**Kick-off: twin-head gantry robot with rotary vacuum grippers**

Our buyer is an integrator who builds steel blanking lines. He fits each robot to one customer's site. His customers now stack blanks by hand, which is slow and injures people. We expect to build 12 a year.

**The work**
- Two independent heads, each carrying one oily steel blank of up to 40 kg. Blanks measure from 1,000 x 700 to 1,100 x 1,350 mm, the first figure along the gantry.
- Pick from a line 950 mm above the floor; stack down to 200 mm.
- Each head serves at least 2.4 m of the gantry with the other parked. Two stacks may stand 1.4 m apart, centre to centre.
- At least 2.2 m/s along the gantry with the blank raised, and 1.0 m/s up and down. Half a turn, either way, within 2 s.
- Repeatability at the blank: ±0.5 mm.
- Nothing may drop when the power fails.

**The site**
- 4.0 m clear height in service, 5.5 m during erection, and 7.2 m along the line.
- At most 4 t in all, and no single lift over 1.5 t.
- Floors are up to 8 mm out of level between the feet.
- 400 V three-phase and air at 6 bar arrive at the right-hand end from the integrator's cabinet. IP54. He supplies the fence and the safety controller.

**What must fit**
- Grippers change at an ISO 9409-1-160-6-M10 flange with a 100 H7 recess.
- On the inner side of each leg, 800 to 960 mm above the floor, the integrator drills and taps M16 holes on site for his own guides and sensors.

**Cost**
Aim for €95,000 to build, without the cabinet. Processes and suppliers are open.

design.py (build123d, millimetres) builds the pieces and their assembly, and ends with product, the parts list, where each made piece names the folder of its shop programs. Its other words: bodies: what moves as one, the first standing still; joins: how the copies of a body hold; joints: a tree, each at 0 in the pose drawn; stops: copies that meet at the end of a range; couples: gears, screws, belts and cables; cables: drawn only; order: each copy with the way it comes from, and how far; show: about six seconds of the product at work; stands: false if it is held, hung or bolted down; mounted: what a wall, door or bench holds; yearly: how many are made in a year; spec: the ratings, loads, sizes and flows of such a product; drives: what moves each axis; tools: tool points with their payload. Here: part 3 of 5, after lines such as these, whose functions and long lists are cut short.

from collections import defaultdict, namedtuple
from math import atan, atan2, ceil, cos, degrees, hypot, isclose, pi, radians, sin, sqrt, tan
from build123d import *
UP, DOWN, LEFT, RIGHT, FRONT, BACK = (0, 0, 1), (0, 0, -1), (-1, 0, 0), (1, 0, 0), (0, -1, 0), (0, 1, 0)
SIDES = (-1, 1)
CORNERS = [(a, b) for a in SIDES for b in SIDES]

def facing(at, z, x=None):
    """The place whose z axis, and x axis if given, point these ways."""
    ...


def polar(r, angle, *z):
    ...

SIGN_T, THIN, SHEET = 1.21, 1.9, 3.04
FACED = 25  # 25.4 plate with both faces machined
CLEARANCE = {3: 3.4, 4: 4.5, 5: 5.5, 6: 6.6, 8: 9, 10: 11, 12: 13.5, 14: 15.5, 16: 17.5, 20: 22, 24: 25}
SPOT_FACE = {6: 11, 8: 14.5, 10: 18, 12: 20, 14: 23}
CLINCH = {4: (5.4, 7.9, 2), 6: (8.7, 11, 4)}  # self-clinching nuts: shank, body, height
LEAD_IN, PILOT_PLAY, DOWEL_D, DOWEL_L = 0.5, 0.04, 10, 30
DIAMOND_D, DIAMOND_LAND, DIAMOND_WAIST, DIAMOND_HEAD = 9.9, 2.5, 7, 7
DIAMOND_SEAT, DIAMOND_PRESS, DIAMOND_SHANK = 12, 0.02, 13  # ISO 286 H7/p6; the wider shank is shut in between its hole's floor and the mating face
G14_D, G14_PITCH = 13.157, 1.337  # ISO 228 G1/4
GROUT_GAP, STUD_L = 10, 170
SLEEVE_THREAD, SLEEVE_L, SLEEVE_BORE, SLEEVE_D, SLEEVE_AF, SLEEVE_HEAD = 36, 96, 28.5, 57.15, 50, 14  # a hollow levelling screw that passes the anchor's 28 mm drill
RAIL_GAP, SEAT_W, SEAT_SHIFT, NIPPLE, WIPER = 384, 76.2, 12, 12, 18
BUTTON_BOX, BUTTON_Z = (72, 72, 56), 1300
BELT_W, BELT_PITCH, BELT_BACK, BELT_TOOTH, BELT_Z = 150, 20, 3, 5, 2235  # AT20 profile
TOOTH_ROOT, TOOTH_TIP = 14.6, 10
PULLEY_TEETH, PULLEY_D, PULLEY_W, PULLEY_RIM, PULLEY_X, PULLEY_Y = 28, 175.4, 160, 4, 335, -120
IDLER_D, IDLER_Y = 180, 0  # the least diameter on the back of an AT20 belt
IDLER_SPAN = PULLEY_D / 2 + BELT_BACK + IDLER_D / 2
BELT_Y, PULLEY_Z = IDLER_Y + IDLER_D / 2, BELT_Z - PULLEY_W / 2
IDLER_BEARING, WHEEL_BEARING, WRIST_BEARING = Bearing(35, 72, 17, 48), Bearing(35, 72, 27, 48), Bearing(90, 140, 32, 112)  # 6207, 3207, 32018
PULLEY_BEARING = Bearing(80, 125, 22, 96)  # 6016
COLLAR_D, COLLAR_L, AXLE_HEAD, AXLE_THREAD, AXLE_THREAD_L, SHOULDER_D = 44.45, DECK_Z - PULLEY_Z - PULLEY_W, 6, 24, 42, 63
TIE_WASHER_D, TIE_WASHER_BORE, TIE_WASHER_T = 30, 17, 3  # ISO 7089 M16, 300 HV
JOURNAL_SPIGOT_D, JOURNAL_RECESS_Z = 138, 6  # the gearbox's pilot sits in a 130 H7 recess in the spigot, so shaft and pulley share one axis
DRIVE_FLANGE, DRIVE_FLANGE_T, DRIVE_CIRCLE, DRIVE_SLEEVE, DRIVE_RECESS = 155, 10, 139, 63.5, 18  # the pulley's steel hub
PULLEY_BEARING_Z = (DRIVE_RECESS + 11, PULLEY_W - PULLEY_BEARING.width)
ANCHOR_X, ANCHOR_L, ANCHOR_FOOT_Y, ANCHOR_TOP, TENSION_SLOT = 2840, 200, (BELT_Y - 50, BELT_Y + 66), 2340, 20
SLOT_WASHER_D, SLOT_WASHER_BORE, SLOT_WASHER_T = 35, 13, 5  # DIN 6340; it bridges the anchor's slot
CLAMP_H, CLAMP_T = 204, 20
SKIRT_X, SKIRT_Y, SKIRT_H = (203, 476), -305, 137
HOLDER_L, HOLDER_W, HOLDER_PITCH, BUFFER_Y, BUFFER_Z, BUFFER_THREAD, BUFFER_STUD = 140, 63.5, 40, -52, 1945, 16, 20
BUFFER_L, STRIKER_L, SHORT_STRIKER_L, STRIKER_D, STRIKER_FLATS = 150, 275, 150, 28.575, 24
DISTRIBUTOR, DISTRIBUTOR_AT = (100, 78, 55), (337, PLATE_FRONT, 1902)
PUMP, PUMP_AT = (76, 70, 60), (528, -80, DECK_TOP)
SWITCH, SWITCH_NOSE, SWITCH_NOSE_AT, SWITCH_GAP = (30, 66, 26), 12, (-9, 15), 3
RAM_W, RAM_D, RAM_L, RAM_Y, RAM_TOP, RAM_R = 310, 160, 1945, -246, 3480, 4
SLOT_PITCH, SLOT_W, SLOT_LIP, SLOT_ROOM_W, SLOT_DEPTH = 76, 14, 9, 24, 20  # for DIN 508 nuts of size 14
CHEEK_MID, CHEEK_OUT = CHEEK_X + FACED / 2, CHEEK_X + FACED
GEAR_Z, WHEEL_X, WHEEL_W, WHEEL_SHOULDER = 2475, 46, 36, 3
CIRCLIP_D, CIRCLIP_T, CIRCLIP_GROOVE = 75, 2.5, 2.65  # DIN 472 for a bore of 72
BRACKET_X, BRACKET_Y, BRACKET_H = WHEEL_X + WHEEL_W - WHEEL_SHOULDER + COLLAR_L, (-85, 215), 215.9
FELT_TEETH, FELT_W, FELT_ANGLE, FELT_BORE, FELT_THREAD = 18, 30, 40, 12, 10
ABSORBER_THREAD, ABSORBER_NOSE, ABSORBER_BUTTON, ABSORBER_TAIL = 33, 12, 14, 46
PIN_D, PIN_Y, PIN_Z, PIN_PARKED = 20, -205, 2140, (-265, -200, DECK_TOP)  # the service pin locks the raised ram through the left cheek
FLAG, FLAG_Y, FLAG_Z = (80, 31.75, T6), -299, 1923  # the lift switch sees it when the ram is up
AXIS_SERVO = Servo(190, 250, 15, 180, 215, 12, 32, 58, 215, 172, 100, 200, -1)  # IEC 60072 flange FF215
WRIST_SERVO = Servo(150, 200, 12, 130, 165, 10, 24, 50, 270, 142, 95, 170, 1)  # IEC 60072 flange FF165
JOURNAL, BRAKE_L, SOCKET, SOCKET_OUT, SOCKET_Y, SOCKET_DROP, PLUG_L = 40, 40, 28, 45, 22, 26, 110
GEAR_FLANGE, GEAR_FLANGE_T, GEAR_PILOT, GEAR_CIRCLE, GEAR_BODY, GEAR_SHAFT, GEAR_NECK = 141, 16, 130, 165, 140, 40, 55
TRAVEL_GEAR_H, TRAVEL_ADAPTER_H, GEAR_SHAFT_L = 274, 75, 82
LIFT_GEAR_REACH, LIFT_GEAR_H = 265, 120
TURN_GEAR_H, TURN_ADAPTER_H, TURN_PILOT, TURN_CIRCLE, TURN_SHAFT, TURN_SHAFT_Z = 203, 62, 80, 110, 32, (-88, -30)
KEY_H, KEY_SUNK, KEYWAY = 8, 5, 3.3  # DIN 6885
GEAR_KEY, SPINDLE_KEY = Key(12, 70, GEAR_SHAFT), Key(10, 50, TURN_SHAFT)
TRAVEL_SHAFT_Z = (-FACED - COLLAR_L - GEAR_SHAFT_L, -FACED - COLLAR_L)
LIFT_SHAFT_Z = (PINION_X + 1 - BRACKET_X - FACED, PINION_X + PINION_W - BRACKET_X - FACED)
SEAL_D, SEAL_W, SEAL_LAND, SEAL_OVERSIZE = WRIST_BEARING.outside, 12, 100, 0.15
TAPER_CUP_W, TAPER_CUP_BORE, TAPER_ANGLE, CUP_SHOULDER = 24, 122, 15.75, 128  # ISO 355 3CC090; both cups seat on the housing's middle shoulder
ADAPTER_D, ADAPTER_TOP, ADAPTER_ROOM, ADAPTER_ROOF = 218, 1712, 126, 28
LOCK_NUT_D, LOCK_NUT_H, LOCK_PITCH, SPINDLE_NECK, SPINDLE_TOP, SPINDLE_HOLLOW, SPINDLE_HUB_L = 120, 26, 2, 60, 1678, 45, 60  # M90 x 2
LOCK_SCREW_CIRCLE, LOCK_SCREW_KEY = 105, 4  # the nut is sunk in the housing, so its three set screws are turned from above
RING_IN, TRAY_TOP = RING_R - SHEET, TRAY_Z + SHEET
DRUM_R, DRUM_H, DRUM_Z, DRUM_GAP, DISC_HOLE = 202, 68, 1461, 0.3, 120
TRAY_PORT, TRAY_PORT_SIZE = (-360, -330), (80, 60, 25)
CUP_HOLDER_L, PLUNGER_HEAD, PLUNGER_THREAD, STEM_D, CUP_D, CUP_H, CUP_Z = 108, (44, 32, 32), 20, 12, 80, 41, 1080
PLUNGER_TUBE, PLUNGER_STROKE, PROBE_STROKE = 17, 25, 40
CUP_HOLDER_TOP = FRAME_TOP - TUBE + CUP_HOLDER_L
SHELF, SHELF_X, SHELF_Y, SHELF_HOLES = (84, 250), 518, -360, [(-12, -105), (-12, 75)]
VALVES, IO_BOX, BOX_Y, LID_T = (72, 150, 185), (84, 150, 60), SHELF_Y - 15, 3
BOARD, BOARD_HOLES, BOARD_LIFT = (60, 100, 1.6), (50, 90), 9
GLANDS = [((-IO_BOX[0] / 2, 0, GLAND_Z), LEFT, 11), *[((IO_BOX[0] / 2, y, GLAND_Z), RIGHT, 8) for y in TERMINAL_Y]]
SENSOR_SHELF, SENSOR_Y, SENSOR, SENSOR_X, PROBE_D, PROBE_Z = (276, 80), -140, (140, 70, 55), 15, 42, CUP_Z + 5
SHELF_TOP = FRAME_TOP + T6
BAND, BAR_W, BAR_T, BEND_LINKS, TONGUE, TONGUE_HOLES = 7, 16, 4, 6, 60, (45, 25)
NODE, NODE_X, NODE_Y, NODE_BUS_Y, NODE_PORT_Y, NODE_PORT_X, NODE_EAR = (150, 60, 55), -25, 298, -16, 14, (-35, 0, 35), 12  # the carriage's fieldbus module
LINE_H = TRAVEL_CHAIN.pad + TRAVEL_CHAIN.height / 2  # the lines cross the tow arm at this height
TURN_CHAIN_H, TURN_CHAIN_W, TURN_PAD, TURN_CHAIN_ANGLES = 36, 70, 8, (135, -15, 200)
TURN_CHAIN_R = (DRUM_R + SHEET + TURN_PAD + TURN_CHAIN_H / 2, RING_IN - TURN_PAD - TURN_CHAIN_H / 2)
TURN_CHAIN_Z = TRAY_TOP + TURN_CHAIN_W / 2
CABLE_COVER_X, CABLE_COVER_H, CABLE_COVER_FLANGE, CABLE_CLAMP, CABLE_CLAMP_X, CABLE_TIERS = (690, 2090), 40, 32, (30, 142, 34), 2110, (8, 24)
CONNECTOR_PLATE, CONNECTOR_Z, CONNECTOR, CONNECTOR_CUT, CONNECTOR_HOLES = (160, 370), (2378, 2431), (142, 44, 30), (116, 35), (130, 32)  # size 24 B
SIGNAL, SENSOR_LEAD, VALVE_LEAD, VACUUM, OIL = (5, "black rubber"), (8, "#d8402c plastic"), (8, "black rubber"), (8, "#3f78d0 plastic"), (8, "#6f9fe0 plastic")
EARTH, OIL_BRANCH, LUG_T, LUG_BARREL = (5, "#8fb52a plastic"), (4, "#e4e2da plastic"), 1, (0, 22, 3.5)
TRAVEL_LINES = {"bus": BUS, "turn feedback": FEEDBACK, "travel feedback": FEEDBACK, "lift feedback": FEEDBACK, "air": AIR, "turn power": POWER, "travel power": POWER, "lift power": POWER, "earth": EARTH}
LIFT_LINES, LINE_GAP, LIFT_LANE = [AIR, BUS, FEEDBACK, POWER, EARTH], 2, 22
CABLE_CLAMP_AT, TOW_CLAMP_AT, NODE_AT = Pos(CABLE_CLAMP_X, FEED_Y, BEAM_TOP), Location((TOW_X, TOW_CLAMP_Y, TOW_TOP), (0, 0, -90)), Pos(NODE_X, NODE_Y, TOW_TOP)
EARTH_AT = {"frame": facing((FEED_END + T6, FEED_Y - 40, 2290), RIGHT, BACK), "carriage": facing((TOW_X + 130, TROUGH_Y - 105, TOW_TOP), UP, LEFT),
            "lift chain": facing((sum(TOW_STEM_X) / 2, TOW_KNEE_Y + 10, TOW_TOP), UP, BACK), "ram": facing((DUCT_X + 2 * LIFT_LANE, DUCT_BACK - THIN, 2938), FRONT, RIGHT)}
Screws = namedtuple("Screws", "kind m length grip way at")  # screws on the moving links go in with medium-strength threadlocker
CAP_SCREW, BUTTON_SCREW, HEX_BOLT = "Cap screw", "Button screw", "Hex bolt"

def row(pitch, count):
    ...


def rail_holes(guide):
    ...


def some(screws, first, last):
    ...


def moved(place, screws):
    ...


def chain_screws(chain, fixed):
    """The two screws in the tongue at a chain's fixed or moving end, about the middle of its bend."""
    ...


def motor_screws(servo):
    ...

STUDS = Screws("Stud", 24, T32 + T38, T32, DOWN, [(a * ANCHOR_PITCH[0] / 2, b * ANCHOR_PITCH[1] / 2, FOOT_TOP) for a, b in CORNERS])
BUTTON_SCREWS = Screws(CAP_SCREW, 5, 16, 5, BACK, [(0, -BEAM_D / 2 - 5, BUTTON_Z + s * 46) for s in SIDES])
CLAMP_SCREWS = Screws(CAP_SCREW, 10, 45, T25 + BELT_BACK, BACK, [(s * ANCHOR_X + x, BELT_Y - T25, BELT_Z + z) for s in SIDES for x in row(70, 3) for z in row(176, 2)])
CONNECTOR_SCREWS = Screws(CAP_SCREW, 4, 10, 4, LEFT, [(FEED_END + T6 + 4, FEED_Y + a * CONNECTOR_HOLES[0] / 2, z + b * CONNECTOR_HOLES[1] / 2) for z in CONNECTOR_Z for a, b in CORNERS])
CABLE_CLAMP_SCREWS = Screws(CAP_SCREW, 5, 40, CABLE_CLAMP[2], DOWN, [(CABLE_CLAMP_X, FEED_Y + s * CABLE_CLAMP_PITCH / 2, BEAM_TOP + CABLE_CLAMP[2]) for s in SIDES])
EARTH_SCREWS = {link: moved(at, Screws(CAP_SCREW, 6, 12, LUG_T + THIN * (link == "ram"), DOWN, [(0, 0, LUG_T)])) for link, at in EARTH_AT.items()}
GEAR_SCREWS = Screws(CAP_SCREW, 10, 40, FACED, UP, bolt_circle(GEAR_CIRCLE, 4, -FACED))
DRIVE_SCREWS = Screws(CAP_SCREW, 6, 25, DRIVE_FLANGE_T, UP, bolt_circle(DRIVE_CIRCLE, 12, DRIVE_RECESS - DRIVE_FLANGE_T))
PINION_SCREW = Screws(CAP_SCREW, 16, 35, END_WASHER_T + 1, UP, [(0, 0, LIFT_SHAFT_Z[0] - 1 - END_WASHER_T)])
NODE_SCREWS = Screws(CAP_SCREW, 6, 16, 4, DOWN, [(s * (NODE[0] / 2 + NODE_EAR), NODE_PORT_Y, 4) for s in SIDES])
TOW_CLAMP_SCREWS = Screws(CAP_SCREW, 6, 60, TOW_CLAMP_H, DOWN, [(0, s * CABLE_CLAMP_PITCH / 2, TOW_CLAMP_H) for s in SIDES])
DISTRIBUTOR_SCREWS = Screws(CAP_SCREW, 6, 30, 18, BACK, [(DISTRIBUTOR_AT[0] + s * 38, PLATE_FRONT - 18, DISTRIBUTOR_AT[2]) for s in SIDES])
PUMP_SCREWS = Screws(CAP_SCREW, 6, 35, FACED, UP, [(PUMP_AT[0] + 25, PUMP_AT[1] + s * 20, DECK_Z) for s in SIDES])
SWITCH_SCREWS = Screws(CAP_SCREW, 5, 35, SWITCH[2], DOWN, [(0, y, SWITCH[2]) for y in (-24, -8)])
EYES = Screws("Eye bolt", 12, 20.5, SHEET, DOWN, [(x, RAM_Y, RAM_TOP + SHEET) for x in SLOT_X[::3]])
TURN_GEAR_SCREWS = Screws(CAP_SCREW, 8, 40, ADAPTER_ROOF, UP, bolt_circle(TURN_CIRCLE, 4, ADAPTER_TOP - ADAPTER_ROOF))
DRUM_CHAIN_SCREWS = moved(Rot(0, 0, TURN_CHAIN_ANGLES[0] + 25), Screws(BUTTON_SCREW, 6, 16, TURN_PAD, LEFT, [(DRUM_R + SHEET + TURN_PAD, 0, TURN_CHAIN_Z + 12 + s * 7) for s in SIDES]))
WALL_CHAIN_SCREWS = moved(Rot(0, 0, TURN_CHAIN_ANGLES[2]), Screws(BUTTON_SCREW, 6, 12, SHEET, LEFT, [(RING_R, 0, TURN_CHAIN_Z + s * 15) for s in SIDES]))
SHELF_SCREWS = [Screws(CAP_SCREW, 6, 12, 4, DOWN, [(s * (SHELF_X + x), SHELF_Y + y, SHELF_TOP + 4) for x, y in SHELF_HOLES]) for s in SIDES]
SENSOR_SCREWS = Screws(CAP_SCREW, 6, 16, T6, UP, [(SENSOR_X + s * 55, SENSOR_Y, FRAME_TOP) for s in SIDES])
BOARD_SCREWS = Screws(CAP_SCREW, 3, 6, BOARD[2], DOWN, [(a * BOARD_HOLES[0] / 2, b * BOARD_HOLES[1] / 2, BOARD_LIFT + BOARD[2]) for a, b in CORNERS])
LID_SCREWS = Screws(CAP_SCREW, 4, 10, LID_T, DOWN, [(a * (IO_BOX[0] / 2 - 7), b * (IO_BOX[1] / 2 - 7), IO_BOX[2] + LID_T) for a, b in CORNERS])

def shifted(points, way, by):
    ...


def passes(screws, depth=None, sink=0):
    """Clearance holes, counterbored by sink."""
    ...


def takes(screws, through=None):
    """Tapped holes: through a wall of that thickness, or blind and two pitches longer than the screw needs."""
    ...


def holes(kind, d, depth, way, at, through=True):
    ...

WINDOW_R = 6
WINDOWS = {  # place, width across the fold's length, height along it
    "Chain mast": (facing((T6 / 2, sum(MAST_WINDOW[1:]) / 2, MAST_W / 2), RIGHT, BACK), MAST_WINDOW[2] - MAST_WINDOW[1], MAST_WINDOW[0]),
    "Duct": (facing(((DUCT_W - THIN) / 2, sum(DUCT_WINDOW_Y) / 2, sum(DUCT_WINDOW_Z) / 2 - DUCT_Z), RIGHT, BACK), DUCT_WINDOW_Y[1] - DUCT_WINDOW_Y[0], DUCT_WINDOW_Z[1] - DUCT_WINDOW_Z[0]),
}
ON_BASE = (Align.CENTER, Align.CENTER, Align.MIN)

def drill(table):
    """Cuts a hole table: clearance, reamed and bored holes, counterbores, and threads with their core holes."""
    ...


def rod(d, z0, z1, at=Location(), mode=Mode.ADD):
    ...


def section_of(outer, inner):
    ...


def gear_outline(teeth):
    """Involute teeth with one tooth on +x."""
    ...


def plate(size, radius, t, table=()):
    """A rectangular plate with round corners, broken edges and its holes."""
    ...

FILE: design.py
# ---------------------------------------------------------------- bought parts: fasteners
HEADS = {CAP_SCREW: {3: (5.5, 3, 2.5), 4: (7, 4, 3), 5: (8.5, 5, 4), 6: (10, 6, 5), 8: (13, 8, 6), 10: (16, 10, 8), 12: (18, 12, 10), 14: (21, 14, 12), 16: (24, 16, 14)},
         BUTTON_SCREW: {4: (7.6, 2.2, 2.5), 6: (10.5, 3.3, 4), 8: (14, 4.4, 5)},
         HEX_BOLT: {12: (18, 7.5, 0), 16: (24, 10, 0)}}  # across, high, key
STANDARDS = {CAP_SCREW: "ISO4762", BUTTON_SCREW: "ISO7380", HEX_BOLT: "ISO4017"}
NUT_AF, NUT_H, NUT_RING, WASHER_D, WASHER_T = 36, 21.5, (32, 28.7), 44, 4  # M24
THIN_NUT_AF, THIN_NUT_H = 55, 18  # M36
SLOT_NUT, SLOT_NUT_H, SLOT_NUT_TONGUE = 22, 8, 8  # DIN 508


def make_screw(kind, m, length):
    across, high, key = HEADS[kind][m]
    with BuildPart() as part:
        if kind == HEX_BOLT:
            with BuildSketch():
                RegularPolygon(across / 2, 6, major_radius=False)
            extrude(amount=high)
        else:
            if kind == CAP_SCREW:
                Cylinder(across / 2, high, align=ON_BASE)
            else:
                Cone(across / 2, 0.7 * key, high, align=ON_BASE)
            with BuildSketch(Plane.XY.offset(high)):
                RegularPolygon(key / 2, 6, major_radius=False)
            extrude(amount=-0.55 * high, mode=Mode.SUBTRACT)
        rod(m, -length, 0)
    return part.part


def ring(outside, bore, z0, z1):
    with BuildPart() as part:
        rod(outside, z0, z1)
        if bore:
            rod(bore, z0, z1, mode=Mode.SUBTRACT)
    return part.part


def make_stud():
    return ring(STUDS.m, 0, -STUD_L, 0)


def make_washer():
    return ring(WASHER_D, CLEARANCE[24], 0, WASHER_T)


def make_tie_washer():
    return ring(TIE_WASHER_D, TIE_WASHER_BORE, 0, TIE_WASHER_T)


def make_slot_washer():
    return ring(SLOT_WASHER_D, SLOT_WASHER_BORE, 0, SLOT_WASHER_T)


def make_nut(locking):
    with BuildPart() as part:
        with BuildSketch():
            RegularPolygon(NUT_AF / 2, 6, major_radius=False)
        extrude(amount=NUT_H)
        if locking:
            rod(NUT_RING[0], NUT_H, NUT_RING[1])
        Hole(AXLE_THREAD / 2)
    return part.part


def make_sleeve_nut():
    with BuildPart() as part:
        with BuildSketch():
            RegularPolygon(THIN_NUT_AF / 2, 6, major_radius=False)
        extrude(amount=THIN_NUT_H)
        Hole(SLEEVE_THREAD / 2)
    return part.part


def make_service_pin():
    with BuildPart() as part:
        rod(PIN_D - 0.05, -120, 0)
        chamfer(part.edges().sort_by(Axis.Z)[0], 2)
        rod(26, 0, 30)
        rod(40, 30, 42)
        rod(12, 42, 48)
    return part.part


def make_clinch_nut(m):
    shank, body, high = CLINCH[m]
    with BuildPart() as part:
        rod(body, 0, high)
        rod(shank, -0.9, 0)
        Hole(m / 2)
    return part.part


def make_dowel():
    with BuildPart() as part:
        Cylinder(DOWEL_D / 2, DOWEL_L, align=ON_BASE)
        chamfer(part.edges().filter_by(GeomType.CIRCLE), 1)
    return part.part


def make_diamond_pin():  # its two lands lie on the y axis
    with BuildPart() as part:
        Cylinder(DIAMOND_D / 2, DIAMOND_HEAD, align=ON_BASE)
        chamfer(part.edges().sort_by(Axis.Z)[-1], 1)
        land, crest = DIAMOND_LAND / 2, sqrt(DIAMOND_D ** 2 - DIAMOND_LAND ** 2) / 2
        with BuildSketch(), PolarLocations(0, 2):
            Polygon((land, crest), (DIAMOND_WAIST / 2, 0), (land, -crest), (DOWEL_D, -crest), (DOWEL_D, crest), align=None)
        extrude(amount=DIAMOND_HEAD, mode=Mode.SUBTRACT)
        rod(DIAMOND_SEAT + DIAMOND_PRESS, -DIAMOND_SHANK, 0)
        chamfer(part.edges().sort_by(Axis.Z)[0], 1)
    return part.part


def make_slot_nut(m):
    with BuildPart() as part:
        Box(SLOT_NUT, SLOT_NUT, SLOT_NUT_H, align=(Align.CENTER, Align.CENTER, Align.MAX))
        Box(SLOT_W - 0.4, SLOT_NUT, SLOT_NUT_TONGUE, align=ON_BASE)
        Hole(m / 2)
    return part.part


def make_eye_bolt():
    collar, neck, eye, wire = 30, 10, 42, 12
    with BuildPart() as part:
        rod(EYES.m, -EYES.length, 0)
        rod(collar, 0, neck)
        with Locations((0, 0, neck + eye / 2 - 2)):
            Torus(eye / 2, wire / 2, rotation=(90, 0, 0))
    return part.part


def make_key(key):
    with BuildPart() as part:
        with BuildSketch():
            SlotOverall(key.length, key.width)
        extrude(amount=KEY_H)
    return part.part


def make_lock_nut():
    with BuildPart() as part:
        with BuildSketch():
            Circle(LOCK_NUT_D / 2)
            Circle(WRIST_BEARING.bore / 2, mode=Mode.SUBTRACT)
            with PolarLocations(LOCK_NUT_D / 2, 4):
                Rectangle(8, 10, mode=Mode.SUBTRACT)
        extrude(amount=LOCK_NUT_H)
        with BuildSketch(Plane.XY.offset(LOCK_NUT_H)), PolarLocations(LOCK_SCREW_CIRCLE / 2, 3, 45):
            RegularPolygon(LOCK_SCREW_KEY / 2, 6, major_radius=False)
        extrude(amount=-LOCK_SCREW_KEY, mode=Mode.SUBTRACT)
    return part.part


def make_circlip(groove, on_shaft):
    with BuildPart() as part:
        with BuildSketch(Plane.XZ), Locations((groove / 2, 0)):
            Rectangle(6, CIRCLIP_T, align=(Align.MIN if on_shaft else Align.MAX, Align.MIN))
        revolve(axis=Axis.Z, revolution_arc=325)
    return part.part


# ---------------------------------------------------------------- bought parts: bearings, guides and belt
def make_inner_ring(bearing):
    return ring(bearing.split, bearing.bore, 0, bearing.width)


def make_outer_ring(bearing):
    """The outer ring with the rolling elements and seals, which stand back from its faces."""
    with BuildPart() as part:
        rod(bearing.outside, 0, bearing.width)
        rod(bearing.split + 0.06, 0, bearing.width, mode=Mode.SUBTRACT)
        for z in (0, bearing.width - 0.5):
            rod(bearing.outside - 12, z, z + 0.5, mode=Mode.SUBTRACT)
    return part.part


def raceway(z):
    """The radius of a taper bearing's cup, at z from the back of its cone."""
    return TAPER_CUP_BORE / 2 + (WRIST_BEARING.width - z) * tan(radians(TAPER_ANGLE))


def make_taper_cone():
    """The inner ring with its rollers and cage."""
    (bore, _, width, rib), low, high, play = WRIST_BEARING, 6, WRIST_BEARING.width - 3, 0.03
    outside = [(rib / 2, 0), (rib / 2, low), (raceway(low) - play, low), (raceway(high) - play, high), (bore / 2 + 7, high), (bore / 2 + 7, width)]
    with BuildPart() as part:
        revolve(section_of(outside, [(bore / 2, 0), (bore / 2, width)]), Axis.Z)
    return part.part


def make_taper_cup():
    ends = (WRIST_BEARING.width - TAPER_CUP_W, WRIST_BEARING.width)
    with BuildPart() as part:
        revolve(section_of([(WRIST_BEARING.outside / 2, z) for z in ends], [(raceway(z), z) for z in ends]), Axis.Z)
    return part.part


def make_shaft_seal():
    with BuildPart() as part:
        with BuildSketch(Plane.XZ):
            with Locations((SEAL_LAND / 2 - SEAL_OVERSIZE, 0)):
                Rectangle((SEAL_D - SEAL_LAND) / 2 + 2 * SEAL_OVERSIZE, SEAL_W, align=Align.MIN)
            with Locations((SEAL_LAND / 2 + 3, 3)):
                Rectangle((SEAL_D - SEAL_LAND) / 2 - 6, SEAL_W, align=Align.MIN, mode=Mode.SUBTRACT)
        revolve(axis=Axis.Z)
    return part.part


def make_sealing_cap():
    high, wall, oversize = 7, 1.2, 0.3
    with BuildPart() as part:
        rod(SPINDLE_HOLLOW + 2 * oversize, 0, high)
        rod(SPINDLE_HOLLOW - 2 * wall, wall, high, mode=Mode.SUBTRACT)
    return part.part


def rail_section(guide, play=0):
    half = [(guide.width * w / 2, guide.height * h) for w, h in ((1, 0), (1, 0.25), (0.72, 0.42), (0.72, 0.58), (1, 0.75), (1, 0.9), (0.84, 1))]
    with BuildSketch(Plane.YZ) as sketch:
        Polygon(*half, *[(-y, z) for y, z in reversed(half)], align=None)
        if play:
            offset(amount=play, kind=Kind.INTERSECTION)
    return sketch.sketch


def make_rail(guide):
    with BuildPart() as part:
        extrude(rail_section(guide), amount=guide.length / 2, both=True)
        with Locations(*[(x, 0, guide.height) for x in rail_holes(guide)]):
            CounterBoreHole(CLEARANCE[guide.screw] / 2, SPOT_FACE[guide.screw] / 2, guide.sink)
    return part.part


def block_holes(guide):
    return holes("tap", guide.screw, guide.screw + 4, DOWN, [(a * guide.holes[0] / 2, b * guide.holes[1] / 2, guide.block_h) for a, b in CORNERS])


def make_runner_block(guide):
    skirt, flange_t = round(0.28 * guide.height), guide.screw + 4
    with BuildPart() as part:
        with Locations((0, 0, skirt)):
            Box(guide.block_l - 2 * WIPER, guide.block_w, guide.block_h - skirt, align=ON_BASE)
            Box(guide.block_l, guide.block_w - 3, guide.block_h - skirt - 1.5, align=ON_BASE)
        with Locations((0, 0, guide.block_h - flange_t)):
            Box(guide.block_l - 2 * WIPER, guide.flange_w, flange_t, align=ON_BASE)
        rod(9, 0, NIPPLE, facing((guide.block_l / 2, 0, guide.block_h - NIPPLE), RIGHT))  # lubricant fitting
        extrude(rail_section(guide, 0.04), amount=guide.block_l, both=True, mode=Mode.SUBTRACT)
        drill(block_holes(guide))
    return part.part


def belt_tooth(play=0):
    """An AT20 tooth that stands on the x axis."""
    return [(-TOOTH_ROOT / 2 - play, -1), (TOOTH_ROOT / 2 + play, -1), (TOOTH_TIP / 2 + play, BELT_TOOTH + play), (-TOOTH_TIP / 2 - play, BELT_TOOTH + play)]


def make_belt_run():
    """The belt from clamp to clamp. It is drawn straight through; the loop that each carriage draws out of it is a copy of its own"""
    length = 2 * ANCHOR_X + ANCHOR_L - BELT_PITCH
    teeth = [(x + u, BELT_BACK + max(v, 0)) for x in reversed(row(BELT_PITCH, length // BELT_PITCH)) for u, v in belt_tooth()[1:] + belt_tooth()[:1]]
    with BuildPart() as part:
        with BuildSketch():
            Polygon((-length / 2, 0), (length / 2, 0), (length / 2, BELT_BACK), *teeth, (-length / 2, BELT_BACK), align=None)
        extrude(amount=BELT_W / 2, both=True)
    return part.part


def make_belt_loop():  # its teeth are left off
    r, rise, lift_off = (PULLEY_D + BELT_BACK) / 2, IDLER_Y - PULLEY_Y, 16
    with BuildPart() as part:
        with BuildSketch():
            with BuildLine():
                CenterArc((0, 0), r, 180, 180)
                for s in SIDES:
                    Line((s * r, 0), (s * r, rise))
                CenterArc((-IDLER_SPAN, rise), IDLER_SPAN - r, 0, 90 - lift_off)
                CenterArc((IDLER_SPAN, rise), IDLER_SPAN - r, 90 + lift_off, 90 - lift_off)
            trace(line_width=BELT_BACK)
        extrude(amount=BELT_W / 2, both=True)
    return part.part


PULLEY_HOLES = takes(DRIVE_SCREWS)


def make_pulley():
    with BuildPart() as part:
        with BuildSketch():
            Circle(PULLEY_D / 2)
            with PolarLocations(PULLEY_D / 2, PULLEY_TEETH):
                Polygon(*belt_tooth(0.2), align=None, rotation=90, mode=Mode.SUBTRACT)
        extrude(amount=PULLEY_W)
        for z in (0, PULLEY_W - PULLEY_RIM):
            rod(PULLEY_D + 10, z, z + PULLEY_RIM)
        rod(PULLEY_BEARING.outside - 8, 0, PULLEY_W, mode=Mode.SUBTRACT)
        rod(PULLEY_BEARING.outside - 0.03, 0, PULLEY_BEARING_Z[0] + PULLEY_BEARING.width, mode=Mode.SUBTRACT)
        rod(PULLEY_BEARING.outside - 0.03, PULLEY_BEARING_Z[1], PULLEY_W, mode=Mode.SUBTRACT)
        rod(DRIVE_FLANGE + 1, 0, DRIVE_RECESS, mode=Mode.SUBTRACT)
        drill(PULLEY_HOLES)
    return part.part


CLAMP_HOLES = takes(moved(Pos(ANCHOR_X, -BELT_Y - BELT_BACK, -BELT_Z), some(CLAMP_SCREWS, 0, 6)), CLAMP_T)


def make_belt_clamp():
    with BuildPart() as part:
        Box(ANCHOR_L, CLAMP_T, CLAMP_H, align=(Align.CENTER, Align.MIN, Align.CENTER))
        with BuildSketch(), GridLocations(BELT_PITCH, 0, ANCHOR_L // BELT_PITCH + 1, 1):
            Polygon(*belt_tooth(0.3), align=None)
        extrude(amount=BELT_W / 2, both=True, mode=Mode.SUBTRACT)
        drill(CLAMP_HOLES)
    return part.part


def make_buffer():
    with BuildPart() as part:
        with BuildSketch(Plane.XZ):
            Polygon((0, 0), (18, 0), (18, 40), (28, 45), (28, 85), (10, BUFFER_L), (0, BUFFER_L), align=None)
        revolve(axis=Axis.Z)
        rod(BUFFER_THREAD, -BUFFER_STUD, 0)
    return part.part


def make_absorber(stroke):
    """A shock absorber with its lock nut on z = 0, drawn at full length."""
    with BuildPart() as part:
        rod(ABSORBER_THREAD, -stroke - ABSORBER_TAIL, ABSORBER_NOSE)
        rod(40, 0, 7)
        rod(10, 0, ABSORBER_NOSE + stroke)
        rod(25, ABSORBER_NOSE + stroke, ABSORBER_NOSE + stroke + ABSORBER_BUTTON)
    return part.part


FELT_Z, FELT_STUD = WHEEL_X + (WHEEL_W - FELT_W) / 2 - BRACKET_X, FACED + 10


def make_felt_pinion():
    with BuildPart() as part:
        extrude(gear_outline(FELT_TEETH), amount=FELT_W, dir=UP)
        Hole(FELT_BORE / 2)
    return part.part


def make_felt_axle():
    with BuildPart() as part:
        with BuildSketch():
            RegularPolygon(17 / 2, 6, major_radius=False)
        extrude(amount=FELT_Z + FELT_W + 0.2)
        rod(FELT_THREAD, 0, FACED)
        rod(8, FACED, FELT_STUD)  # lubricant fitting
        rod(FELT_BORE - 0.1, FELT_Z - 3, 0)
        rod(24, FELT_Z - 3, FELT_Z - 0.2)
        rod(3, FELT_Z + FELT_W / 2, FELT_STUD, mode=Mode.SUBTRACT)
        rod(2, -FELT_BORE, FELT_BORE, facing((0, 0, FELT_Z + FELT_W / 2 + 2), RIGHT), Mode.SUBTRACT)
    return part.part


# ---------------------------------------------------------------- bought parts: servomotors, with the mounting face on z = 0 and the shaft down
SHIELD = 30


def sockets(servo):
    """Where the power plug and the encoder plug seat."""
    return [facing((-servo.side / 2 - SOCKET_OUT, s * SOCKET_Y, servo.body - SOCKET_DROP + servo.plug_way * SOCKET / 2), (0, 0, servo.plug_way)) for s in SIDES]


def make_motor_housing(servo):
    with BuildPart() as part:
        with BuildSketch():
            Rectangle(servo.side, servo.side)
            Circle(servo.corner / 2, mode=Mode.INTERSECT)
        extrude(amount=servo.flange)
        with BuildSketch():
            Rectangle(servo.side, servo.side)
            Rectangle(servo.circle, servo.circle, rotation=45, mode=Mode.INTERSECT)
            with PolarLocations(servo.circle / 2, 4, 45):
                Circle(servo.screw, mode=Mode.SUBTRACT)
        extrude(amount=servo.body)
        rod(servo.pilot - PILOT_PLAY, -4, 0)
        with Locations((0, -servo.side / 2, 0.55 * servo.body)):
            Box(62, 2, 112)  # rating plate
        with Locations(*[(-servo.side / 2, s * SOCKET_Y, servo.body - SOCKET_DROP) for s in SIDES]):
            Box(SOCKET_OUT + SOCKET / 2, SOCKET, SOCKET, align=(Align.MAX, Align.CENTER, Align.CENTER))
        for seat in sockets(servo):
            rod(23, 0, 12, seat)
        rod(0.8 * servo.side, SHIELD, servo.body - SHIELD, mode=Mode.SUBTRACT)
        rod(JOURNAL + 0.06, -4, servo.body, mode=Mode.SUBTRACT)
        drill(passes(motor_screws(servo)))
    return part.part


def make_stator(servo):
    return ring(0.8 * servo.side, 0.46 * servo.side + 2, SHIELD + 12, servo.body - SHIELD - 12)


def make_rotor(servo):
    with BuildPart() as part:
        rod(servo.shaft, -servo.shaft_l, 0)
        rod(JOURNAL, 0, servo.body + BRAKE_L - 2)
        rod(JOURNAL + 10, SHIELD + 0.1, servo.body - SHIELD - 0.1)
        rod(0.46 * servo.side, SHIELD + 20, servo.body - SHIELD - 20)
        rod(10, servo.body, servo.body + BRAKE_L + 22)
    return part.part


def make_brake(servo):
    return ring(servo.cap_d - 36, JOURNAL + 0.4, servo.body, servo.body + BRAKE_L)


def make_encoder(servo):
    return ring(58, 10.2, servo.body + BRAKE_L, servo.body + BRAKE_L + 32)


def make_motor_cap(servo):
    with BuildPart() as part:
        with BuildSketch(Plane.XY.offset(servo.body)):
            RegularPolygon(servo.cap_d / 2, 8, major_radius=False, rotation=22.5)
        extrude(amount=servo.cap_l, taper=3)
        fillet(part.edges().group_by(Axis.Z)[-1], 18)
        rod(servo.cap_d - 24, servo.body, servo.body + servo.cap_l - 10, mode=Mode.SUBTRACT)
    return part.part


def make_plug():
    with BuildPart() as part:
        rod(SOCKET, 0, PLUG_L - 30)
        rod(22, PLUG_L - 30, PLUG_L)
        rod(23, 0, 14, mode=Mode.SUBTRACT)
    return part.part


# ---------------------------------------------------------------- bought parts: gearboxes, with the mounting face on z = 0 and the output down
CARRIER_D, CARRIER_Z, SUN_D, HUB_D = 96, (42, 100), 20, 72
HUB_SCREW = Screws(CAP_SCREW, 6, 20, 9, BACK, [(24, -8, -24)])
LIFT_MOTOR_SEAT = facing((0, LIFT_GEAR_H, LIFT_GEAR_REACH), BACK, DOWN)
TRAVEL_MOTOR_SEAT, TURN_MOTOR_SEAT = Location((0, 0, TRAVEL_GEAR_H), (0, 0, 45)), Pos(0, 0, TURN_GEAR_H)
TRAVEL_GEAR_HOLES = takes(GEAR_SCREWS, GEAR_FLANGE_T) + takes(moved(TRAVEL_MOTOR_SEAT, motor_screws(AXIS_SERVO)))
LIFT_GEAR_HOLES = takes(GEAR_SCREWS, GEAR_FLANGE_T) + takes(moved(LIFT_MOTOR_SEAT, motor_screws(AXIS_SERVO)))
TURN_GEAR_HOLES = takes(moved(Pos(0, 0, -ADAPTER_TOP), TURN_GEAR_SCREWS)) + takes(moved(TURN_MOTOR_SEAT, motor_screws(WRIST_SERVO)))


def square_flange(side, corner, seat=Location()):
    with BuildSketch(seat) as sketch:
        Rectangle(side, side)
        Circle(corner / 2, mode=Mode.INTERSECT)
    return sketch.sketch


def motor_adapter(servo, seat, height):
    """The square plate under the motor, with the way to the clamp screw and the recess for the pilot."""
    extrude(square_flange(servo.adapter, servo.corner + 14, seat), amount=-height)
    with Locations(seat * Pos(-servo.adapter / 2, 0, -height / 2)):
        Box(2, 0.45 * servo.adapter, 0.45 * height)  # rating plate
    way_in = seat * facing((HUB_SCREW.at[0][0], 0, HUB_SCREW.at[0][2]), FRONT)
    rod(28, 0, servo.adapter / 2 + 2, way_in)
    rod(16, 0, servo.adapter, way_in, Mode.SUBTRACT)
    rod(servo.pilot, -5, 0, seat, Mode.SUBTRACT)


def gear_room(neck):
    rod(neck + 0.06, -FACED, CARRIER_Z[0], mode=Mode.SUBTRACT)
    rod(CARRIER_D + 4, CARRIER_Z[0] - 0.1, CARRIER_Z[1] + 0.1, mode=Mode.SUBTRACT)


def make_travel_gearbox():
    waist = TRAVEL_GEAR_H - TRAVEL_ADAPTER_H
    with BuildPart() as part:
        extrude(square_flange(GEAR_FLANGE, GEAR_CIRCLE + 24), amount=GEAR_FLANGE_T)
        rod(GEAR_PILOT - PILOT_PLAY, JOURNAL_RECESS_Z + 1 - FACED, 0)
        rod(GEAR_BODY, 0, waist)
        rod(GEAR_BODY + 16, SKIRT_H - FACED - 10, waist)
        rod(GEAR_BODY + 45, waist - 36, waist)
        motor_adapter(AXIS_SERVO, TRAVEL_MOTOR_SEAT, TRAVEL_ADAPTER_H)
        with Locations(TRAVEL_MOTOR_SEAT * Pos(-GEAR_BODY / 2, 0, -TRAVEL_ADAPTER_H - 22)):
            Box(48, 66, 22)  # type plate
        gear_room(GEAR_NECK)
        rod(HUB_D + 0.2, CARRIER_Z[1], TRAVEL_GEAR_H, mode=Mode.SUBTRACT)
        drill(TRAVEL_GEAR_HOLES)
    return part.part


def make_lift_gearbox():
    with BuildPart() as part:
        extrude(square_flange(GEAR_FLANGE, GEAR_CIRCLE + 24), amount=GEAR_FLANGE_T)
        rod(GEAR_PILOT, -FACED + 3, 0)
        rod(GEAR_BODY - 4, 0, LIFT_GEAR_REACH)
        with Locations((0, 0, LIFT_GEAR_REACH)):
            Box(GEAR_BODY, GEAR_BODY, GEAR_BODY)
        motor_adapter(AXIS_SERVO, LIFT_MOTOR_SEAT, LIFT_GEAR_H - GEAR_BODY / 2)
        gear_room(GEAR_NECK)
        rod(CARRIER_D - 10, CARRIER_Z[1], LIFT_GEAR_REACH + 30, mode=Mode.SUBTRACT)
        rod(HUB_D + 0.2, -LIFT_GEAR_H, 0, LIFT_MOTOR_SEAT, Mode.SUBTRACT)
        drill(LIFT_GEAR_HOLES)
    return part.part


def make_turn_gearbox():
    waist = TURN_GEAR_H - TURN_ADAPTER_H
    with BuildPart() as part:
        with BuildSketch(Plane.XZ):
            Polygon((0, 0), (74, 0), (74, 12), (62, 22), (56, 26), (56, 34), (65, 50), (65, waist - 20), (70, waist), (0, waist), align=None)
        revolve(axis=Axis.Z)
        rod(TURN_PILOT - PILOT_PLAY, -20, 0)
        motor_adapter(WRIST_SERVO, TURN_MOTOR_SEAT, TURN_ADAPTER_H)
        gear_room(JOURNAL)
        rod(HUB_D + 0.2, CARRIER_Z[1], TURN_GEAR_H, mode=Mode.SUBTRACT)
        drill(TURN_GEAR_HOLES)
    return part.part


def key_seat(key, shaft_z):
    return facing((key.shaft / 2 - KEY_SUNK, 0, sum(shaft_z) / 2), RIGHT, UP)


def output_shaft(key, shaft_z, neck):
    """The planet carrier on its keyed shaft."""
    rod(key.shaft, *shaft_z)
    rod(neck, shaft_z[1], CARRIER_Z[0])
    rod(CARRIER_D, *CARRIER_Z)
    add(key_seat(key, shaft_z) * make_key(key), mode=Mode.SUBTRACT)


def make_travel_output():
    with BuildPart() as part:
        output_shaft(GEAR_KEY, TRAVEL_SHAFT_Z, GEAR_NECK)
        rod(SUN_D + 1, CARRIER_Z[0] + 15, CARRIER_Z[1], mode=Mode.SUBTRACT)
    return part.part


def make_lift_output():
    crown = LIFT_GEAR_REACH - SUN_D / 2 - 0.5
    with BuildPart() as part:
        output_shaft(GEAR_KEY, LIFT_SHAFT_Z, GEAR_NECK)
        rod(30, CARRIER_Z[1], crown)
        rod(CARRIER_D - 16, crown - 14, crown)
        drill(takes(PINION_SCREW))
    return part.part


def make_turn_output():
    with BuildPart() as part:
        output_shaft(SPINDLE_KEY, TURN_SHAFT_Z, JOURNAL)
        rod(SUN_D + 1, CARRIER_Z[0] + 15, CARRIER_Z[1], mode=Mode.SUBTRACT)
    return part.part


def make_gear_input(servo, reach):
    """The clamp hub for the motor shaft, with the sun or bevel pinion below it."""
    with BuildPart() as part:
        rod(HUB_D, -servo.shaft_l - 10, -8)
        rod(SUN_D, -reach, -8)
        rod(servo.shaft, -servo.shaft_l - 2, 0, mode=Mode.SUBTRACT)
        Box(HUB_D, 2, 2 * servo.shaft_l, align=(Align.MIN, Align.CENTER, Align.CENTER), mode=Mode.SUBTRACT)
        drill(passes(HUB_SCREW, sink=HUB_D / 2) + takes(HUB_SCREW, HUB_D / 3))
    return part.part


# ---------------------------------------------------------------- bought parts: energy chains
# Each chain is drawn as two rigid parts that nest, its fixed run and its bend with the moving run
def links(joints):
    """The middle of each link, with x along it, and its length."""
    return [(Location(((a[0] + b[0]) / 2, (a[1] + b[1]) / 2), degrees(atan2(b[1] - a[1], b[0] - a[0]))), hypot(b[0] - a[0], b[1] - a[1])) for a, b in zip(joints, joints[1:])]


def band_outline(joints, height):
    with BuildSketch() as sketch:
        with Locations(*joints):
            Circle(height / 2)
        for place, length in links(joints):
            with Locations(place):
                Rectangle(length, height - 4)
        with Locations(*joints):
            Circle(height / 9, mode=Mode.SUBTRACT)
    return sketch.sketch


def side_bands(joints, height, width):
    outline = band_outline(joints, height)
    for z in (-width / 2, width / 2 - BAND):
        extrude(Pos(0, 0, z) * outline, amount=BAND, dir=UP)


def cross_bars(some_links, height, width):
    with Locations(*[place * Pos(0, s * (height - BAR_T) / 2) for place, _ in some_links for s in SIDES]):
        Box(BAR_W, BAR_T, width)


def make_chain_bend(chain):
    width, end, inner = chain.width - 2 * BAND - 1, -chain.moving * chain.pitch, chain.radius - chain.height / 2
    joints = [polar(chain.radius, 180 * k / BEND_LINKS - 90) for k in range(BEND_LINKS)] + [(-k * chain.pitch, chain.radius) for k in range(chain.moving + 1)]
    with BuildPart() as part:
        side_bands(joints, chain.height, width)
        cross_bars(links(joints)[1:-1:2], chain.height, width)
        with Locations((end + 15, inner + 6)):
            Box(TONGUE + 15, chain.pad + 6, width, align=(Align.MAX, Align.MAX, Align.CENTER))
        with Locations((end - 10, chain.radius + 14)):
            Box(24, 10, width - BAND)  # strain relief
        drill(passes(chain_screws(chain, False)))
    return part.part


def make_chain_run(chain):
    end, back = -chain.fixed * chain.pitch, -chain.radius - chain.height / 2 - 1 - BAR_T
    joints = [(-k * chain.pitch, -chain.radius) for k in range(chain.fixed + 1)]
    with BuildPart() as part:
        side_bands(joints, chain.height, chain.width)
        with Locations(*[(x, back) for x, _ in joints[1::2]]):
            Box(BAR_W, BAR_T, chain.width, align=(Align.CENTER, Align.MIN, Align.CENTER))
            with Locations(*[(0, 0, s * (chain.width - BAND) / 2) for s in SIDES]):
                Box(BAR_W, 3 * BAR_T, BAND, align=(Align.CENTER, Align.MIN, Align.CENTER))
        with Locations((end, back)):
            Box(TONGUE, BAR_T, chain.width, align=(Align.MAX, Align.MIN, Align.CENTER))
        drill(passes(chain_screws(chain, True)))
    return part.part


def turn_chain_joints():
    """The joints of the inner run, of the bend and of the outer run."""
    (inner, outer), (start, bend, end) = TURN_CHAIN_R, TURN_CHAIN_ANGLES
    centre = Vector(polar((inner + outer) / 2, bend))
    return ([polar(inner, start + (bend - start) * k / 11) for k in range(12)],
            [tuple(centre + Vector(polar((outer - inner) / 2, bend + 180 + 180 * k / 8)))[:2] for k in range(8)],
            [polar(outer, bend + (end - bend) * k / 34) for k in range(35)])


def make_turn_chain_run():
    joints, width = turn_chain_joints()[0], TURN_CHAIN_W - 2 * BAND - 1
    with BuildPart() as part:
        side_bands(joints, TURN_CHAIN_H, width)
        cross_bars(links(joints)[1::2], TURN_CHAIN_H, width)
        for thick, arc in ((TURN_PAD, 32), (TURN_PAD + BAR_T, 6)):
            with BuildSketch(Plane.XZ.rotated((0, 0, TURN_CHAIN_ANGLES[0] - 3))), Locations((DRUM_R + SHEET, 0)):
                Rectangle(thick, width, align=(Align.MIN, Align.CENTER))
            revolve(axis=Axis.Z, revolution_arc=arc)
        drill(passes(moved(Pos(0, 0, -TURN_CHAIN_Z), DRUM_CHAIN_SCREWS)))
    return part.part


TURN_CHAIN_HOLES = takes(moved(Pos(0, 0, -TURN_CHAIN_Z), WALL_CHAIN_SCREWS), TURN_PAD + BAR_T)


def make_turn_chain_bend():
    _, bend, outer = turn_chain_joints()
    with BuildPart() as part:
        side_bands(bend + outer, TURN_CHAIN_H, TURN_CHAIN_W)
        cross_bars(links(bend + outer)[2::2], TURN_CHAIN_H, TURN_CHAIN_W)
        with BuildSketch(Plane.XZ.rotated((0, 0, TURN_CHAIN_ANGLES[2] - 2))), Locations((RING_IN, 0)):
            Rectangle(TURN_PAD + BAR_T, TURN_CHAIN_W, align=(Align.MAX, Align.CENTER))
        revolve(axis=Axis.Z, revolution_arc=4)
        drill(TURN_CHAIN_HOLES)
    return part.part


# ---------------------------------------------------------------- bought parts: electrics, air and lubrication
PUMP_HOLES = takes(moved(Pos(PUMP_AT).inverse(), PUMP_SCREWS))
SENSOR_AT = Pos(SENSOR_X, SENSOR_Y, SHELF_TOP)
SENSOR_HOLES = takes(moved(SENSOR_AT.inverse(), SENSOR_SCREWS))
IO_BOX_HOLES = takes(BOARD_SCREWS) + takes(LID_SCREWS)
BUS_SOCKETS = [facing((s * NODE[0] / 2, NODE_BUS_Y, LINE_H), (s, 0, 0)) for s in SIDES]
SIGNAL_SOCKETS, SIGNAL_PLUG_L = [Pos(x, NODE_PORT_Y, NODE[2]) for x in NODE_PORT_X], 40
PUMP_SOCKET, PUMP_PLUG_L = facing((25, PUMP[1] / 2, 20), BACK), 30
STEM_L, PORT_L, SENSOR_PLUG_X, SENSOR_PLUG_L = CUP_HOLDER_TOP - CUP_Z - CUP_H, 10, 40, 24
TEE, TEE_REACH = facing((0, 0, PLUNGER_HEAD[2] / 2), RIGHT), PLUNGER_HEAD[0] / 2 + PORT_L


def lanes():
    """Each line of the travel chain with its offset from the middle."""
    widths = [d + LINE_GAP for d, _ in TRAVEL_LINES.values()]
    return {name: sum(widths[:k]) + (widths[k] - sum(widths)) / 2 for k, name in enumerate(TRAVEL_LINES)}


def hollow_box(size, lid_screws):
    with BuildSketch(Plane.XY.offset(LID_T)) as room:
        Rectangle(size[0] - 2 * LID_T, size[1] - 2 * LID_T)
        with Locations(*[p[:2] for p in lid_screws.at]):
            Circle(7, mode=Mode.SUBTRACT)
    extrude(room.sketch, amount=size[2], mode=Mode.SUBTRACT)


def make_fieldbus_module():
    with BuildPart() as part:
        Box(*NODE, align=ON_BASE)
        with Locations((0, NODE_PORT_Y)):
            Box(NODE[0] + 2 * NODE_EAR + 18, 24, NODE_SCREWS.grip, align=ON_BASE)
        for seat in BUS_SOCKETS:
            rod(23, 0, 12, seat)
        for seat in SIGNAL_SOCKETS:
            rod(12, 0, 8, seat)
        drill(passes(NODE_SCREWS))
    return part.part


def make_signal_plug():
    with BuildPart() as part:
        rod(15, 0, SIGNAL_PLUG_L - 12)
        rod(10, 0, SIGNAL_PLUG_L)
        rod(12, 0, 10, mode=Mode.SUBTRACT)
    return part.part


def clamp_block(screws, tiers):  # its layers are drawn as one
    with BuildPart() as part:
        Box(*CABLE_CLAMP[:2], screws.grip, align=ON_BASE)
        with BuildSketch(Plane.YZ):
            for name, lane in lanes().items():
                with Locations(*[(lane, z) for z in tiers]):
                    Circle(TRAVEL_LINES[name][0] / 2)
        extrude(amount=CABLE_CLAMP[0], both=True, mode=Mode.SUBTRACT)
        drill(passes(screws))
    return part.part


def make_cable_clamp():
    return clamp_block(moved(CABLE_CLAMP_AT.inverse(), CABLE_CLAMP_SCREWS), CABLE_TIERS)


def make_tow_clamp():
    return clamp_block(TOW_CLAMP_SCREWS, [LINE_H])

def make_earth_lug():
    with BuildPart() as part:
        with BuildSketch(), Locations((0, 3)):
            SlotOverall(18, 12, rotation=90)
        extrude(amount=LUG_T)
        rod(EARTH[0] + 1.6, -13, 0, facing(LUG_BARREL, BACK))
        Hole(CLEARANCE[6] / 2)
    return part.part


def grommet(width, height, radius, t):
    """A rubber channel round an opening of these sizes, about the middle of the sheet."""
    lip, wall = 1, 3
    with BuildPart() as part:
        with BuildSketch():
            RectangleRounded(width, height, radius)
        extrude(amount=t / 2, both=True)
        with BuildSketch(Plane.XY.offset(t / 2), Plane.XY.offset(-t / 2 - wall)):
            RectangleRounded(width + 2 * lip, height + 2 * lip, radius + lip)
        extrude(amount=wall)
        with BuildSketch():
            RectangleRounded(width - 2 * wall, height - 2 * wall, radius - wall)
        extrude(amount=t + wall, both=True, mode=Mode.SUBTRACT)
    return part.part


def make_duct_grommet():
    return grommet(*WINDOWS["Duct"][1:], WINDOW_R, THIN)


def make_tray_grommet():
    return grommet(*TRAY_PORT_SIZE, SHEET)


def make_connector():
    with BuildPart() as part:
        Box(CONNECTOR_CUT[0] + 4, CONNECTOR[1], CONNECTOR[2], align=ON_BASE)
        fillet(part.edges().filter_by(Axis.Z), 5)
        Box(*CONNECTOR[:2], CONNECTOR_SCREWS.grip, align=ON_BASE)
        with Locations((0, 0, CONNECTOR[2] / 2)):
            Box(CONNECTOR_CUT[0] - 4, CONNECTOR_CUT[1], CONNECTOR[2], align=ON_BASE, mode=Mode.SUBTRACT)
        with GridLocations(*CONNECTOR_HOLES, 2, 2):
            Hole(CLEARANCE[4] / 2)
    return part.part


def make_stop_button():
    with BuildPart() as part:
        Box(*BUTTON_BOX, align=ON_BASE)
        fillet(part.edges().filter_by(Axis.Z), 6)
        Box(24, BUTTON_BOX[1] + 36, BUTTON_SCREWS.grip, align=ON_BASE)
        rod(24, 0, BUTTON_BOX[2] + 20)
        rod(40, BUTTON_BOX[2] + 20, BUTTON_BOX[2] + 34)
        fillet(part.edges().sort_by(Axis.Z)[-1], 8)
        with Locations(*[(0, z - BUTTON_Z) for _, _, z in BUTTON_SCREWS.at]):
            Hole(CLEARANCE[5] / 2)
    return part.part


def make_switch(head):
    """An inductive switch; the travel switch has a head that reaches toward its cam, the lift switch a nose through the cheek."""
    with BuildPart() as part:
        Box(*SWITCH, align=ON_BASE)
        fillet(part.edges().filter_by(Axis.Z), 3)
        rod(14, 0, 30, facing((0, 0, SWITCH[2] / 2), LEFT) if head else facing((0, SWITCH[1] / 2, SWITCH[2] / 2), BACK))
        if head:
            with Locations((0, SWITCH[1] / 2, SWITCH[2] / 2)):
                Box(SWITCH[0] + 6, 36, head - SWITCH[2] / 2, align=ON_BASE)
        else:
            rod(SWITCH_NOSE, RAM_W / 2 + FLAG[2] + SWITCH_GAP - CHEEK_OUT, 0, Pos(SWITCH_NOSE_AT))
        drill(passes(SWITCH_SCREWS))
    return part.part


def make_distributor():
    with BuildPart() as part:
        Box(*DISTRIBUTOR[:2], DISTRIBUTOR_SCREWS.grip, align=ON_BASE)
        with GridLocations(0, DISTRIBUTOR[1] - 24, 1, 2):
            Box(DISTRIBUTOR[0], 24, DISTRIBUTOR[2], align=ON_BASE)
        Box(56, DISTRIBUTOR[1], DISTRIBUTOR[2] - 6, align=ON_BASE)
        drill(passes(moved(facing(DISTRIBUTOR_AT, FRONT, RIGHT).inverse(), DISTRIBUTOR_SCREWS)))
    return part.part


def make_pump():
    with BuildPart() as part:
        Box(*PUMP, align=ON_BASE)
        rod(PUMP[1] - 4, 0, 2 * PUMP[2])
        fillet(part.edges().sort_by(Axis.Z)[-1], 8)
        rod(14, 0, PUMP_PLUG_L, PUMP_SOCKET)
        drill(PUMP_HOLES)
    return part.part


def shelf_lugs(side):
    screws = moved(Pos(-side * SHELF_X, -BOX_Y, -SHELF_TOP), SHELF_SCREWS[side > 0])
    Box(50, SHELF_HOLES[1][1] - SHELF_HOLES[0][1] + 20, screws.grip, align=ON_BASE)
    drill(passes(screws))


def make_valve_terminal():
    with BuildPart() as part:
        Box(*VALVES, align=ON_BASE)
        with Locations((0, 0, 40)), GridLocations(0, VALVES[1] / 5, 1, 4):
            Box(VALVES[0], 2, VALVES[2], align=ON_BASE, mode=Mode.SUBTRACT)
        with Locations((0, -VALVES[1] / 2, VALVES[2] / 2)):
            Box(26, 8, 120)
        shelf_lugs(1)
    return part.part


def make_io_box():
    with BuildPart() as part:
        Box(*IO_BOX, align=ON_BASE)
        fillet(part.edges().filter_by(Axis.Z), 5)
        shelf_lugs(-1)
        hollow_box(IO_BOX, LID_SCREWS)
        with GridLocations(*BOARD_HOLES, 2, 2):
            Cylinder(3.5, BOARD_LIFT, align=ON_BASE)
        for at, way, d in GLANDS:
            rod(d + 8, 0, 14, facing(at, way))
            rod(d, -LID_T - 1, 14, facing(at, way), Mode.SUBTRACT)
        drill(IO_BOX_HOLES)
    return part.part


def make_io_lid():
    return plate(IO_BOX[:2], 5, LID_T, passes(moved(Pos(0, 0, -IO_BOX[2]), LID_SCREWS)))


SLIDER_FOOT, SLIDER_GUIDE, SLIDER_HEAD, SLIDER_PLAY = 6, 36, 6, 0.06


def slider(d, foot_d, bottom, stroke):
    """A sprung rod at full length: its foot stops the stroke, and its head keeps it in its guide."""
    neck = bottom + SLIDER_FOOT + stroke + SLIDER_GUIDE
    rod(foot_d, bottom, bottom + SLIDER_FOOT)
    rod(d, bottom, neck)
    rod(d + 2, neck, neck + SLIDER_HEAD)


def slider_guide(d, tube_d, bottom, stroke):
    mouth = bottom + SLIDER_FOOT + stroke
    rod(tube_d, mouth, 0)
    rod(d + SLIDER_PLAY, mouth, mouth + SLIDER_GUIDE, mode=Mode.SUBTRACT)
    rod(d + 2 + SLIDER_PLAY, mouth + SLIDER_GUIDE, mouth + SLIDER_GUIDE + SLIDER_HEAD + 1.6 * stroke, mode=Mode.SUBTRACT)  # with room for the spring


def make_sheet_sensor():
    with BuildPart() as part:
        Box(*SENSOR, align=ON_BASE)
        fillet(part.edges().filter_by(Axis.Z), 6)
        slider_guide(PROBE_D - 8, PROBE_D, PROBE_Z - SHELF_TOP, PROBE_STROKE)
        for s in SIDES:
            rod(15, SENSOR[2], SENSOR[2] + SENSOR_PLUG_L, Pos(s * SENSOR_PLUG_X, 0))
        drill(SENSOR_HOLES)
    return part.part


def make_sheet_probe():
    with BuildPart() as part:
        slider(PROBE_D - 8, PROBE_D, PROBE_Z - SHELF_TOP, PROBE_STROKE)
    return part.part


def make_plunger():
    with BuildPart() as part:
        Box(*PLUNGER_HEAD, align=ON_BASE)
        chamfer(part.edges().filter_by(Axis.Z), 4)
        rod(14, -TEE_REACH, TEE_REACH, TEE)
        rod(PLUNGER_THREAD, -30, 0)
        slider_guide(STEM_D, PLUNGER_TUBE, -STEM_L, PLUNGER_STROKE)
        rod(6, -STEM_L, PLUNGER_HEAD[2] / 2, mode=Mode.SUBTRACT)
        rod(VACUUM[0], -TEE_REACH, TEE_REACH, TEE, Mode.SUBTRACT)
    return part.part


def make_plunger_stem():
    with BuildPart() as part:
        slider(STEM_D, PLUNGER_TUBE, -STEM_L, PLUNGER_STROKE)
        rod(G14_D, -STEM_L - PORT_L, -STEM_L)
        rod(6, -STEM_L - PORT_L, 0, mode=Mode.SUBTRACT)
    return part.part


def make_blanking_plug():
    with BuildPart() as part:
        rod(VACUUM[0], 0, PORT_L + 6)
        rod(VACUUM[0] + 3, -PORT_L, 0)
    return part.part


def make_cup():
    with BuildPart() as part:
        with BuildSketch(Plane.XZ):
            with BuildLine():
                neck = Polyline((13, CUP_H - 16), (13, CUP_H), (G14_D / 2, CUP_H), (G14_D / 2, CUP_H - PORT_L - 3), (3, CUP_H - PORT_L - 3), (3, CUP_H - 24))
                lip = Line((CUP_D / 2 - 3, 0), (CUP_D / 2, 0))
                SagittaArc(neck @ 1, lip @ 0, 4)
                SagittaArc(lip @ 1, neck @ 0, -3)
            make_face()
        revolve(axis=Axis.Z)
    return part.part


# ---------------------------------------------------------------- assembly: every copy gets its place, its body and its step
PLACES, BODIES, JOINS, FASTENERS = defaultdict(list), defaultdict(list, frame=[]), [], {}
JOINTS, COUPLES, STOPS, DRIVES, TOOLS = [], [], [], [], []
LIFT_BUFFERS = ("Upstroke buffer", "Lift buffer")


class Stage:
    """A group that is built aside. Places and directions count from its own frame."""

    def __init__(self, name, body, frame=Location()):
        self.name, self.body, self.frame, self.steps = name, body, frame, []

    def place(self, piece, at=Location(), body=None):
        PLACES[piece].append(self.frame * at)
        name = f"{piece}-{len(PLACES[piece])}"
        BODIES[body or self.body].append(name)
        return name

    def step(self, names, side=None, travel=100, **words):
        if side:
            words.update({"from": [round(v, 6) for v in (self.frame * Pos(side)).position - self.frame.position], "travel": travel})
        self.steps.append({"put": names, **words})
        return names

    def put(self, piece, at, side=None, travel=100, body=None, **joins):
        """One copy or a list of them; weld=, press= or glue= name what each is joined to."""
        names = self.step([self.place(piece, p, body) for p in (at if isinstance(at, list) else [at])], side, travel)
        JOINS.extend([name, other, kind] for kind, others in joins.items() for other in others for name in names)
        return names if isinstance(at, list) else names[0]

    def screw(self, *patterns, body=None, travel=None):
        for s in patterns:
            piece, head = f"{s.kind} M{s.m}x{s.length}", tuple(-Vector(s.way))
            FASTENERS[piece] = {"bought": f"{STANDARDS[s.kind]} M{s.m}x{s.length}", "finish": "blackened steel"}
            self.put(piece, [facing(p, head) for p in s.at], head, travel or s.length + 25, body)

    def clinch(self, sheet, t, *patterns):
        for s in patterns:
            self.put(f"Clinch nut M{s.m}", [facing(p, s.way) for p in shifted(s.at, s.way, s.grip + t)], s.way, 20, press=[sheet])

    def add(self, group, side=None, travel=100, **words):
        self.steps.append({"group": group.name, "steps": group.steps})
        self.step([f"@{group.name}"], side, travel, **words)


def hinge(name, on, moves, place, **words):
    axis = (place * Pos(UP)).position - place.position
    JOINTS.append({"name": name, "type": "hinge", "on": on, "moves": moves, "at": list(place.position), "axis": [round(v, 6) for v in axis], **words})


def fit_bearing(stage, size, at, inner_body, outer_body, side, travel):
    return stage.step([stage.place(f"{size} inner ring", at, inner_body), stage.place(f"{size} outer ring", at, outer_body)], side, travel)


def fit_slider(stage, guide, piece, at, stroke, *way, **words):
    """A bought unit whose sprung rod the blank pushes in."""
    body = f"{piece.lower()} {len(PLACES[piece]) + 1}"
    pair = stage.step([stage.place(guide, at), stage.place(piece, at, body)], *way, **words)
    JOINTS.append({"name": body, "type": "slide", "on": stage.body, "moves": body, "at": list((stage.frame * at).position), "axis": UP, "range": [0, stroke], "holds_by": "load"})
    STOPS.extend({"joint": body, "at": end, "between": pair[::-1]} for end in (0, stroke))
    return pair[0], body


def fit_pins(stage, base, pair, side, sunk, travel):
    """A diamond pin in the first hole, its lands square to the line of the pair, and a round dowel in the second."""
    diamond, dowel = map(Vector, pair)
    stage.put("Dowel", facing(dowel - Vector(side) * sunk, side), side, travel, press=[base])
    stage.put("Diamond pin", facing(diamond, side, dowel - diamond), side, travel, press=[base])


def fit_earth(stage, link):
    stage.put("Earth lug", EARTH_AT[link], tuple(-Vector(EARTH_SCREWS[link].way)))
    stage.screw(EARTH_SCREWS[link])


def fit_gearbox(stage, axis, n, at, seat, output_body, ratio, side, travel, phase=0):
    """The three parts of a gearbox; the input turns with the motor's rotor."""
    rotor, title = f"{axis} rotor {n}", axis.capitalize()
    _, output, hub = stage.step([stage.place(f"{title} gearbox", at), stage.place(f"{title} gearbox output", at * Rot(0, 0, phase), output_body),
                                 stage.place(f"{title} gearbox input", at * seat, rotor)], side, travel)
    hinge(rotor, stage.body, rotor, stage.frame * at * seat)
    COUPLES.append({"follows": rotor, "drive": f"turn {n}" if axis == "turn" else output_body, "ratio": ratio, "between": [hub, output], "unit": True})
    return hub, moved(at * seat, HUB_SCREW)


def fit_motor(stage, axis, n, at, hub, **rating):
    size, servo = ("Wrist", WRIST_SERVO) if axis == "turn" else ("Axis", AXIS_SERVO)
    fixed = [stage.place(f"{size} motor {part}", at) for part in ("housing", "stator", "brake", "encoder", "cap")]
    rotor = stage.place(f"{size} motor rotor", at, f"{axis} rotor {n}")
    stage.step(fixed + [rotor], UP, 400)
    JOINS.append([hub[0], rotor, "clamp"])
    stage.screw(hub[1], body=f"{axis} rotor {n}", travel=servo.adapter / 2 + 30)
    stage.screw(moved(at, motor_screws(servo)))
    stage.put("Motor plug", [at * seat for seat in sockets(servo)], (0, 0, servo.plug_way), 30)
    DRIVES.append({"joint": f"{axis} {n}", "by": [fixed[1], rotor], "brake": True, **rating})
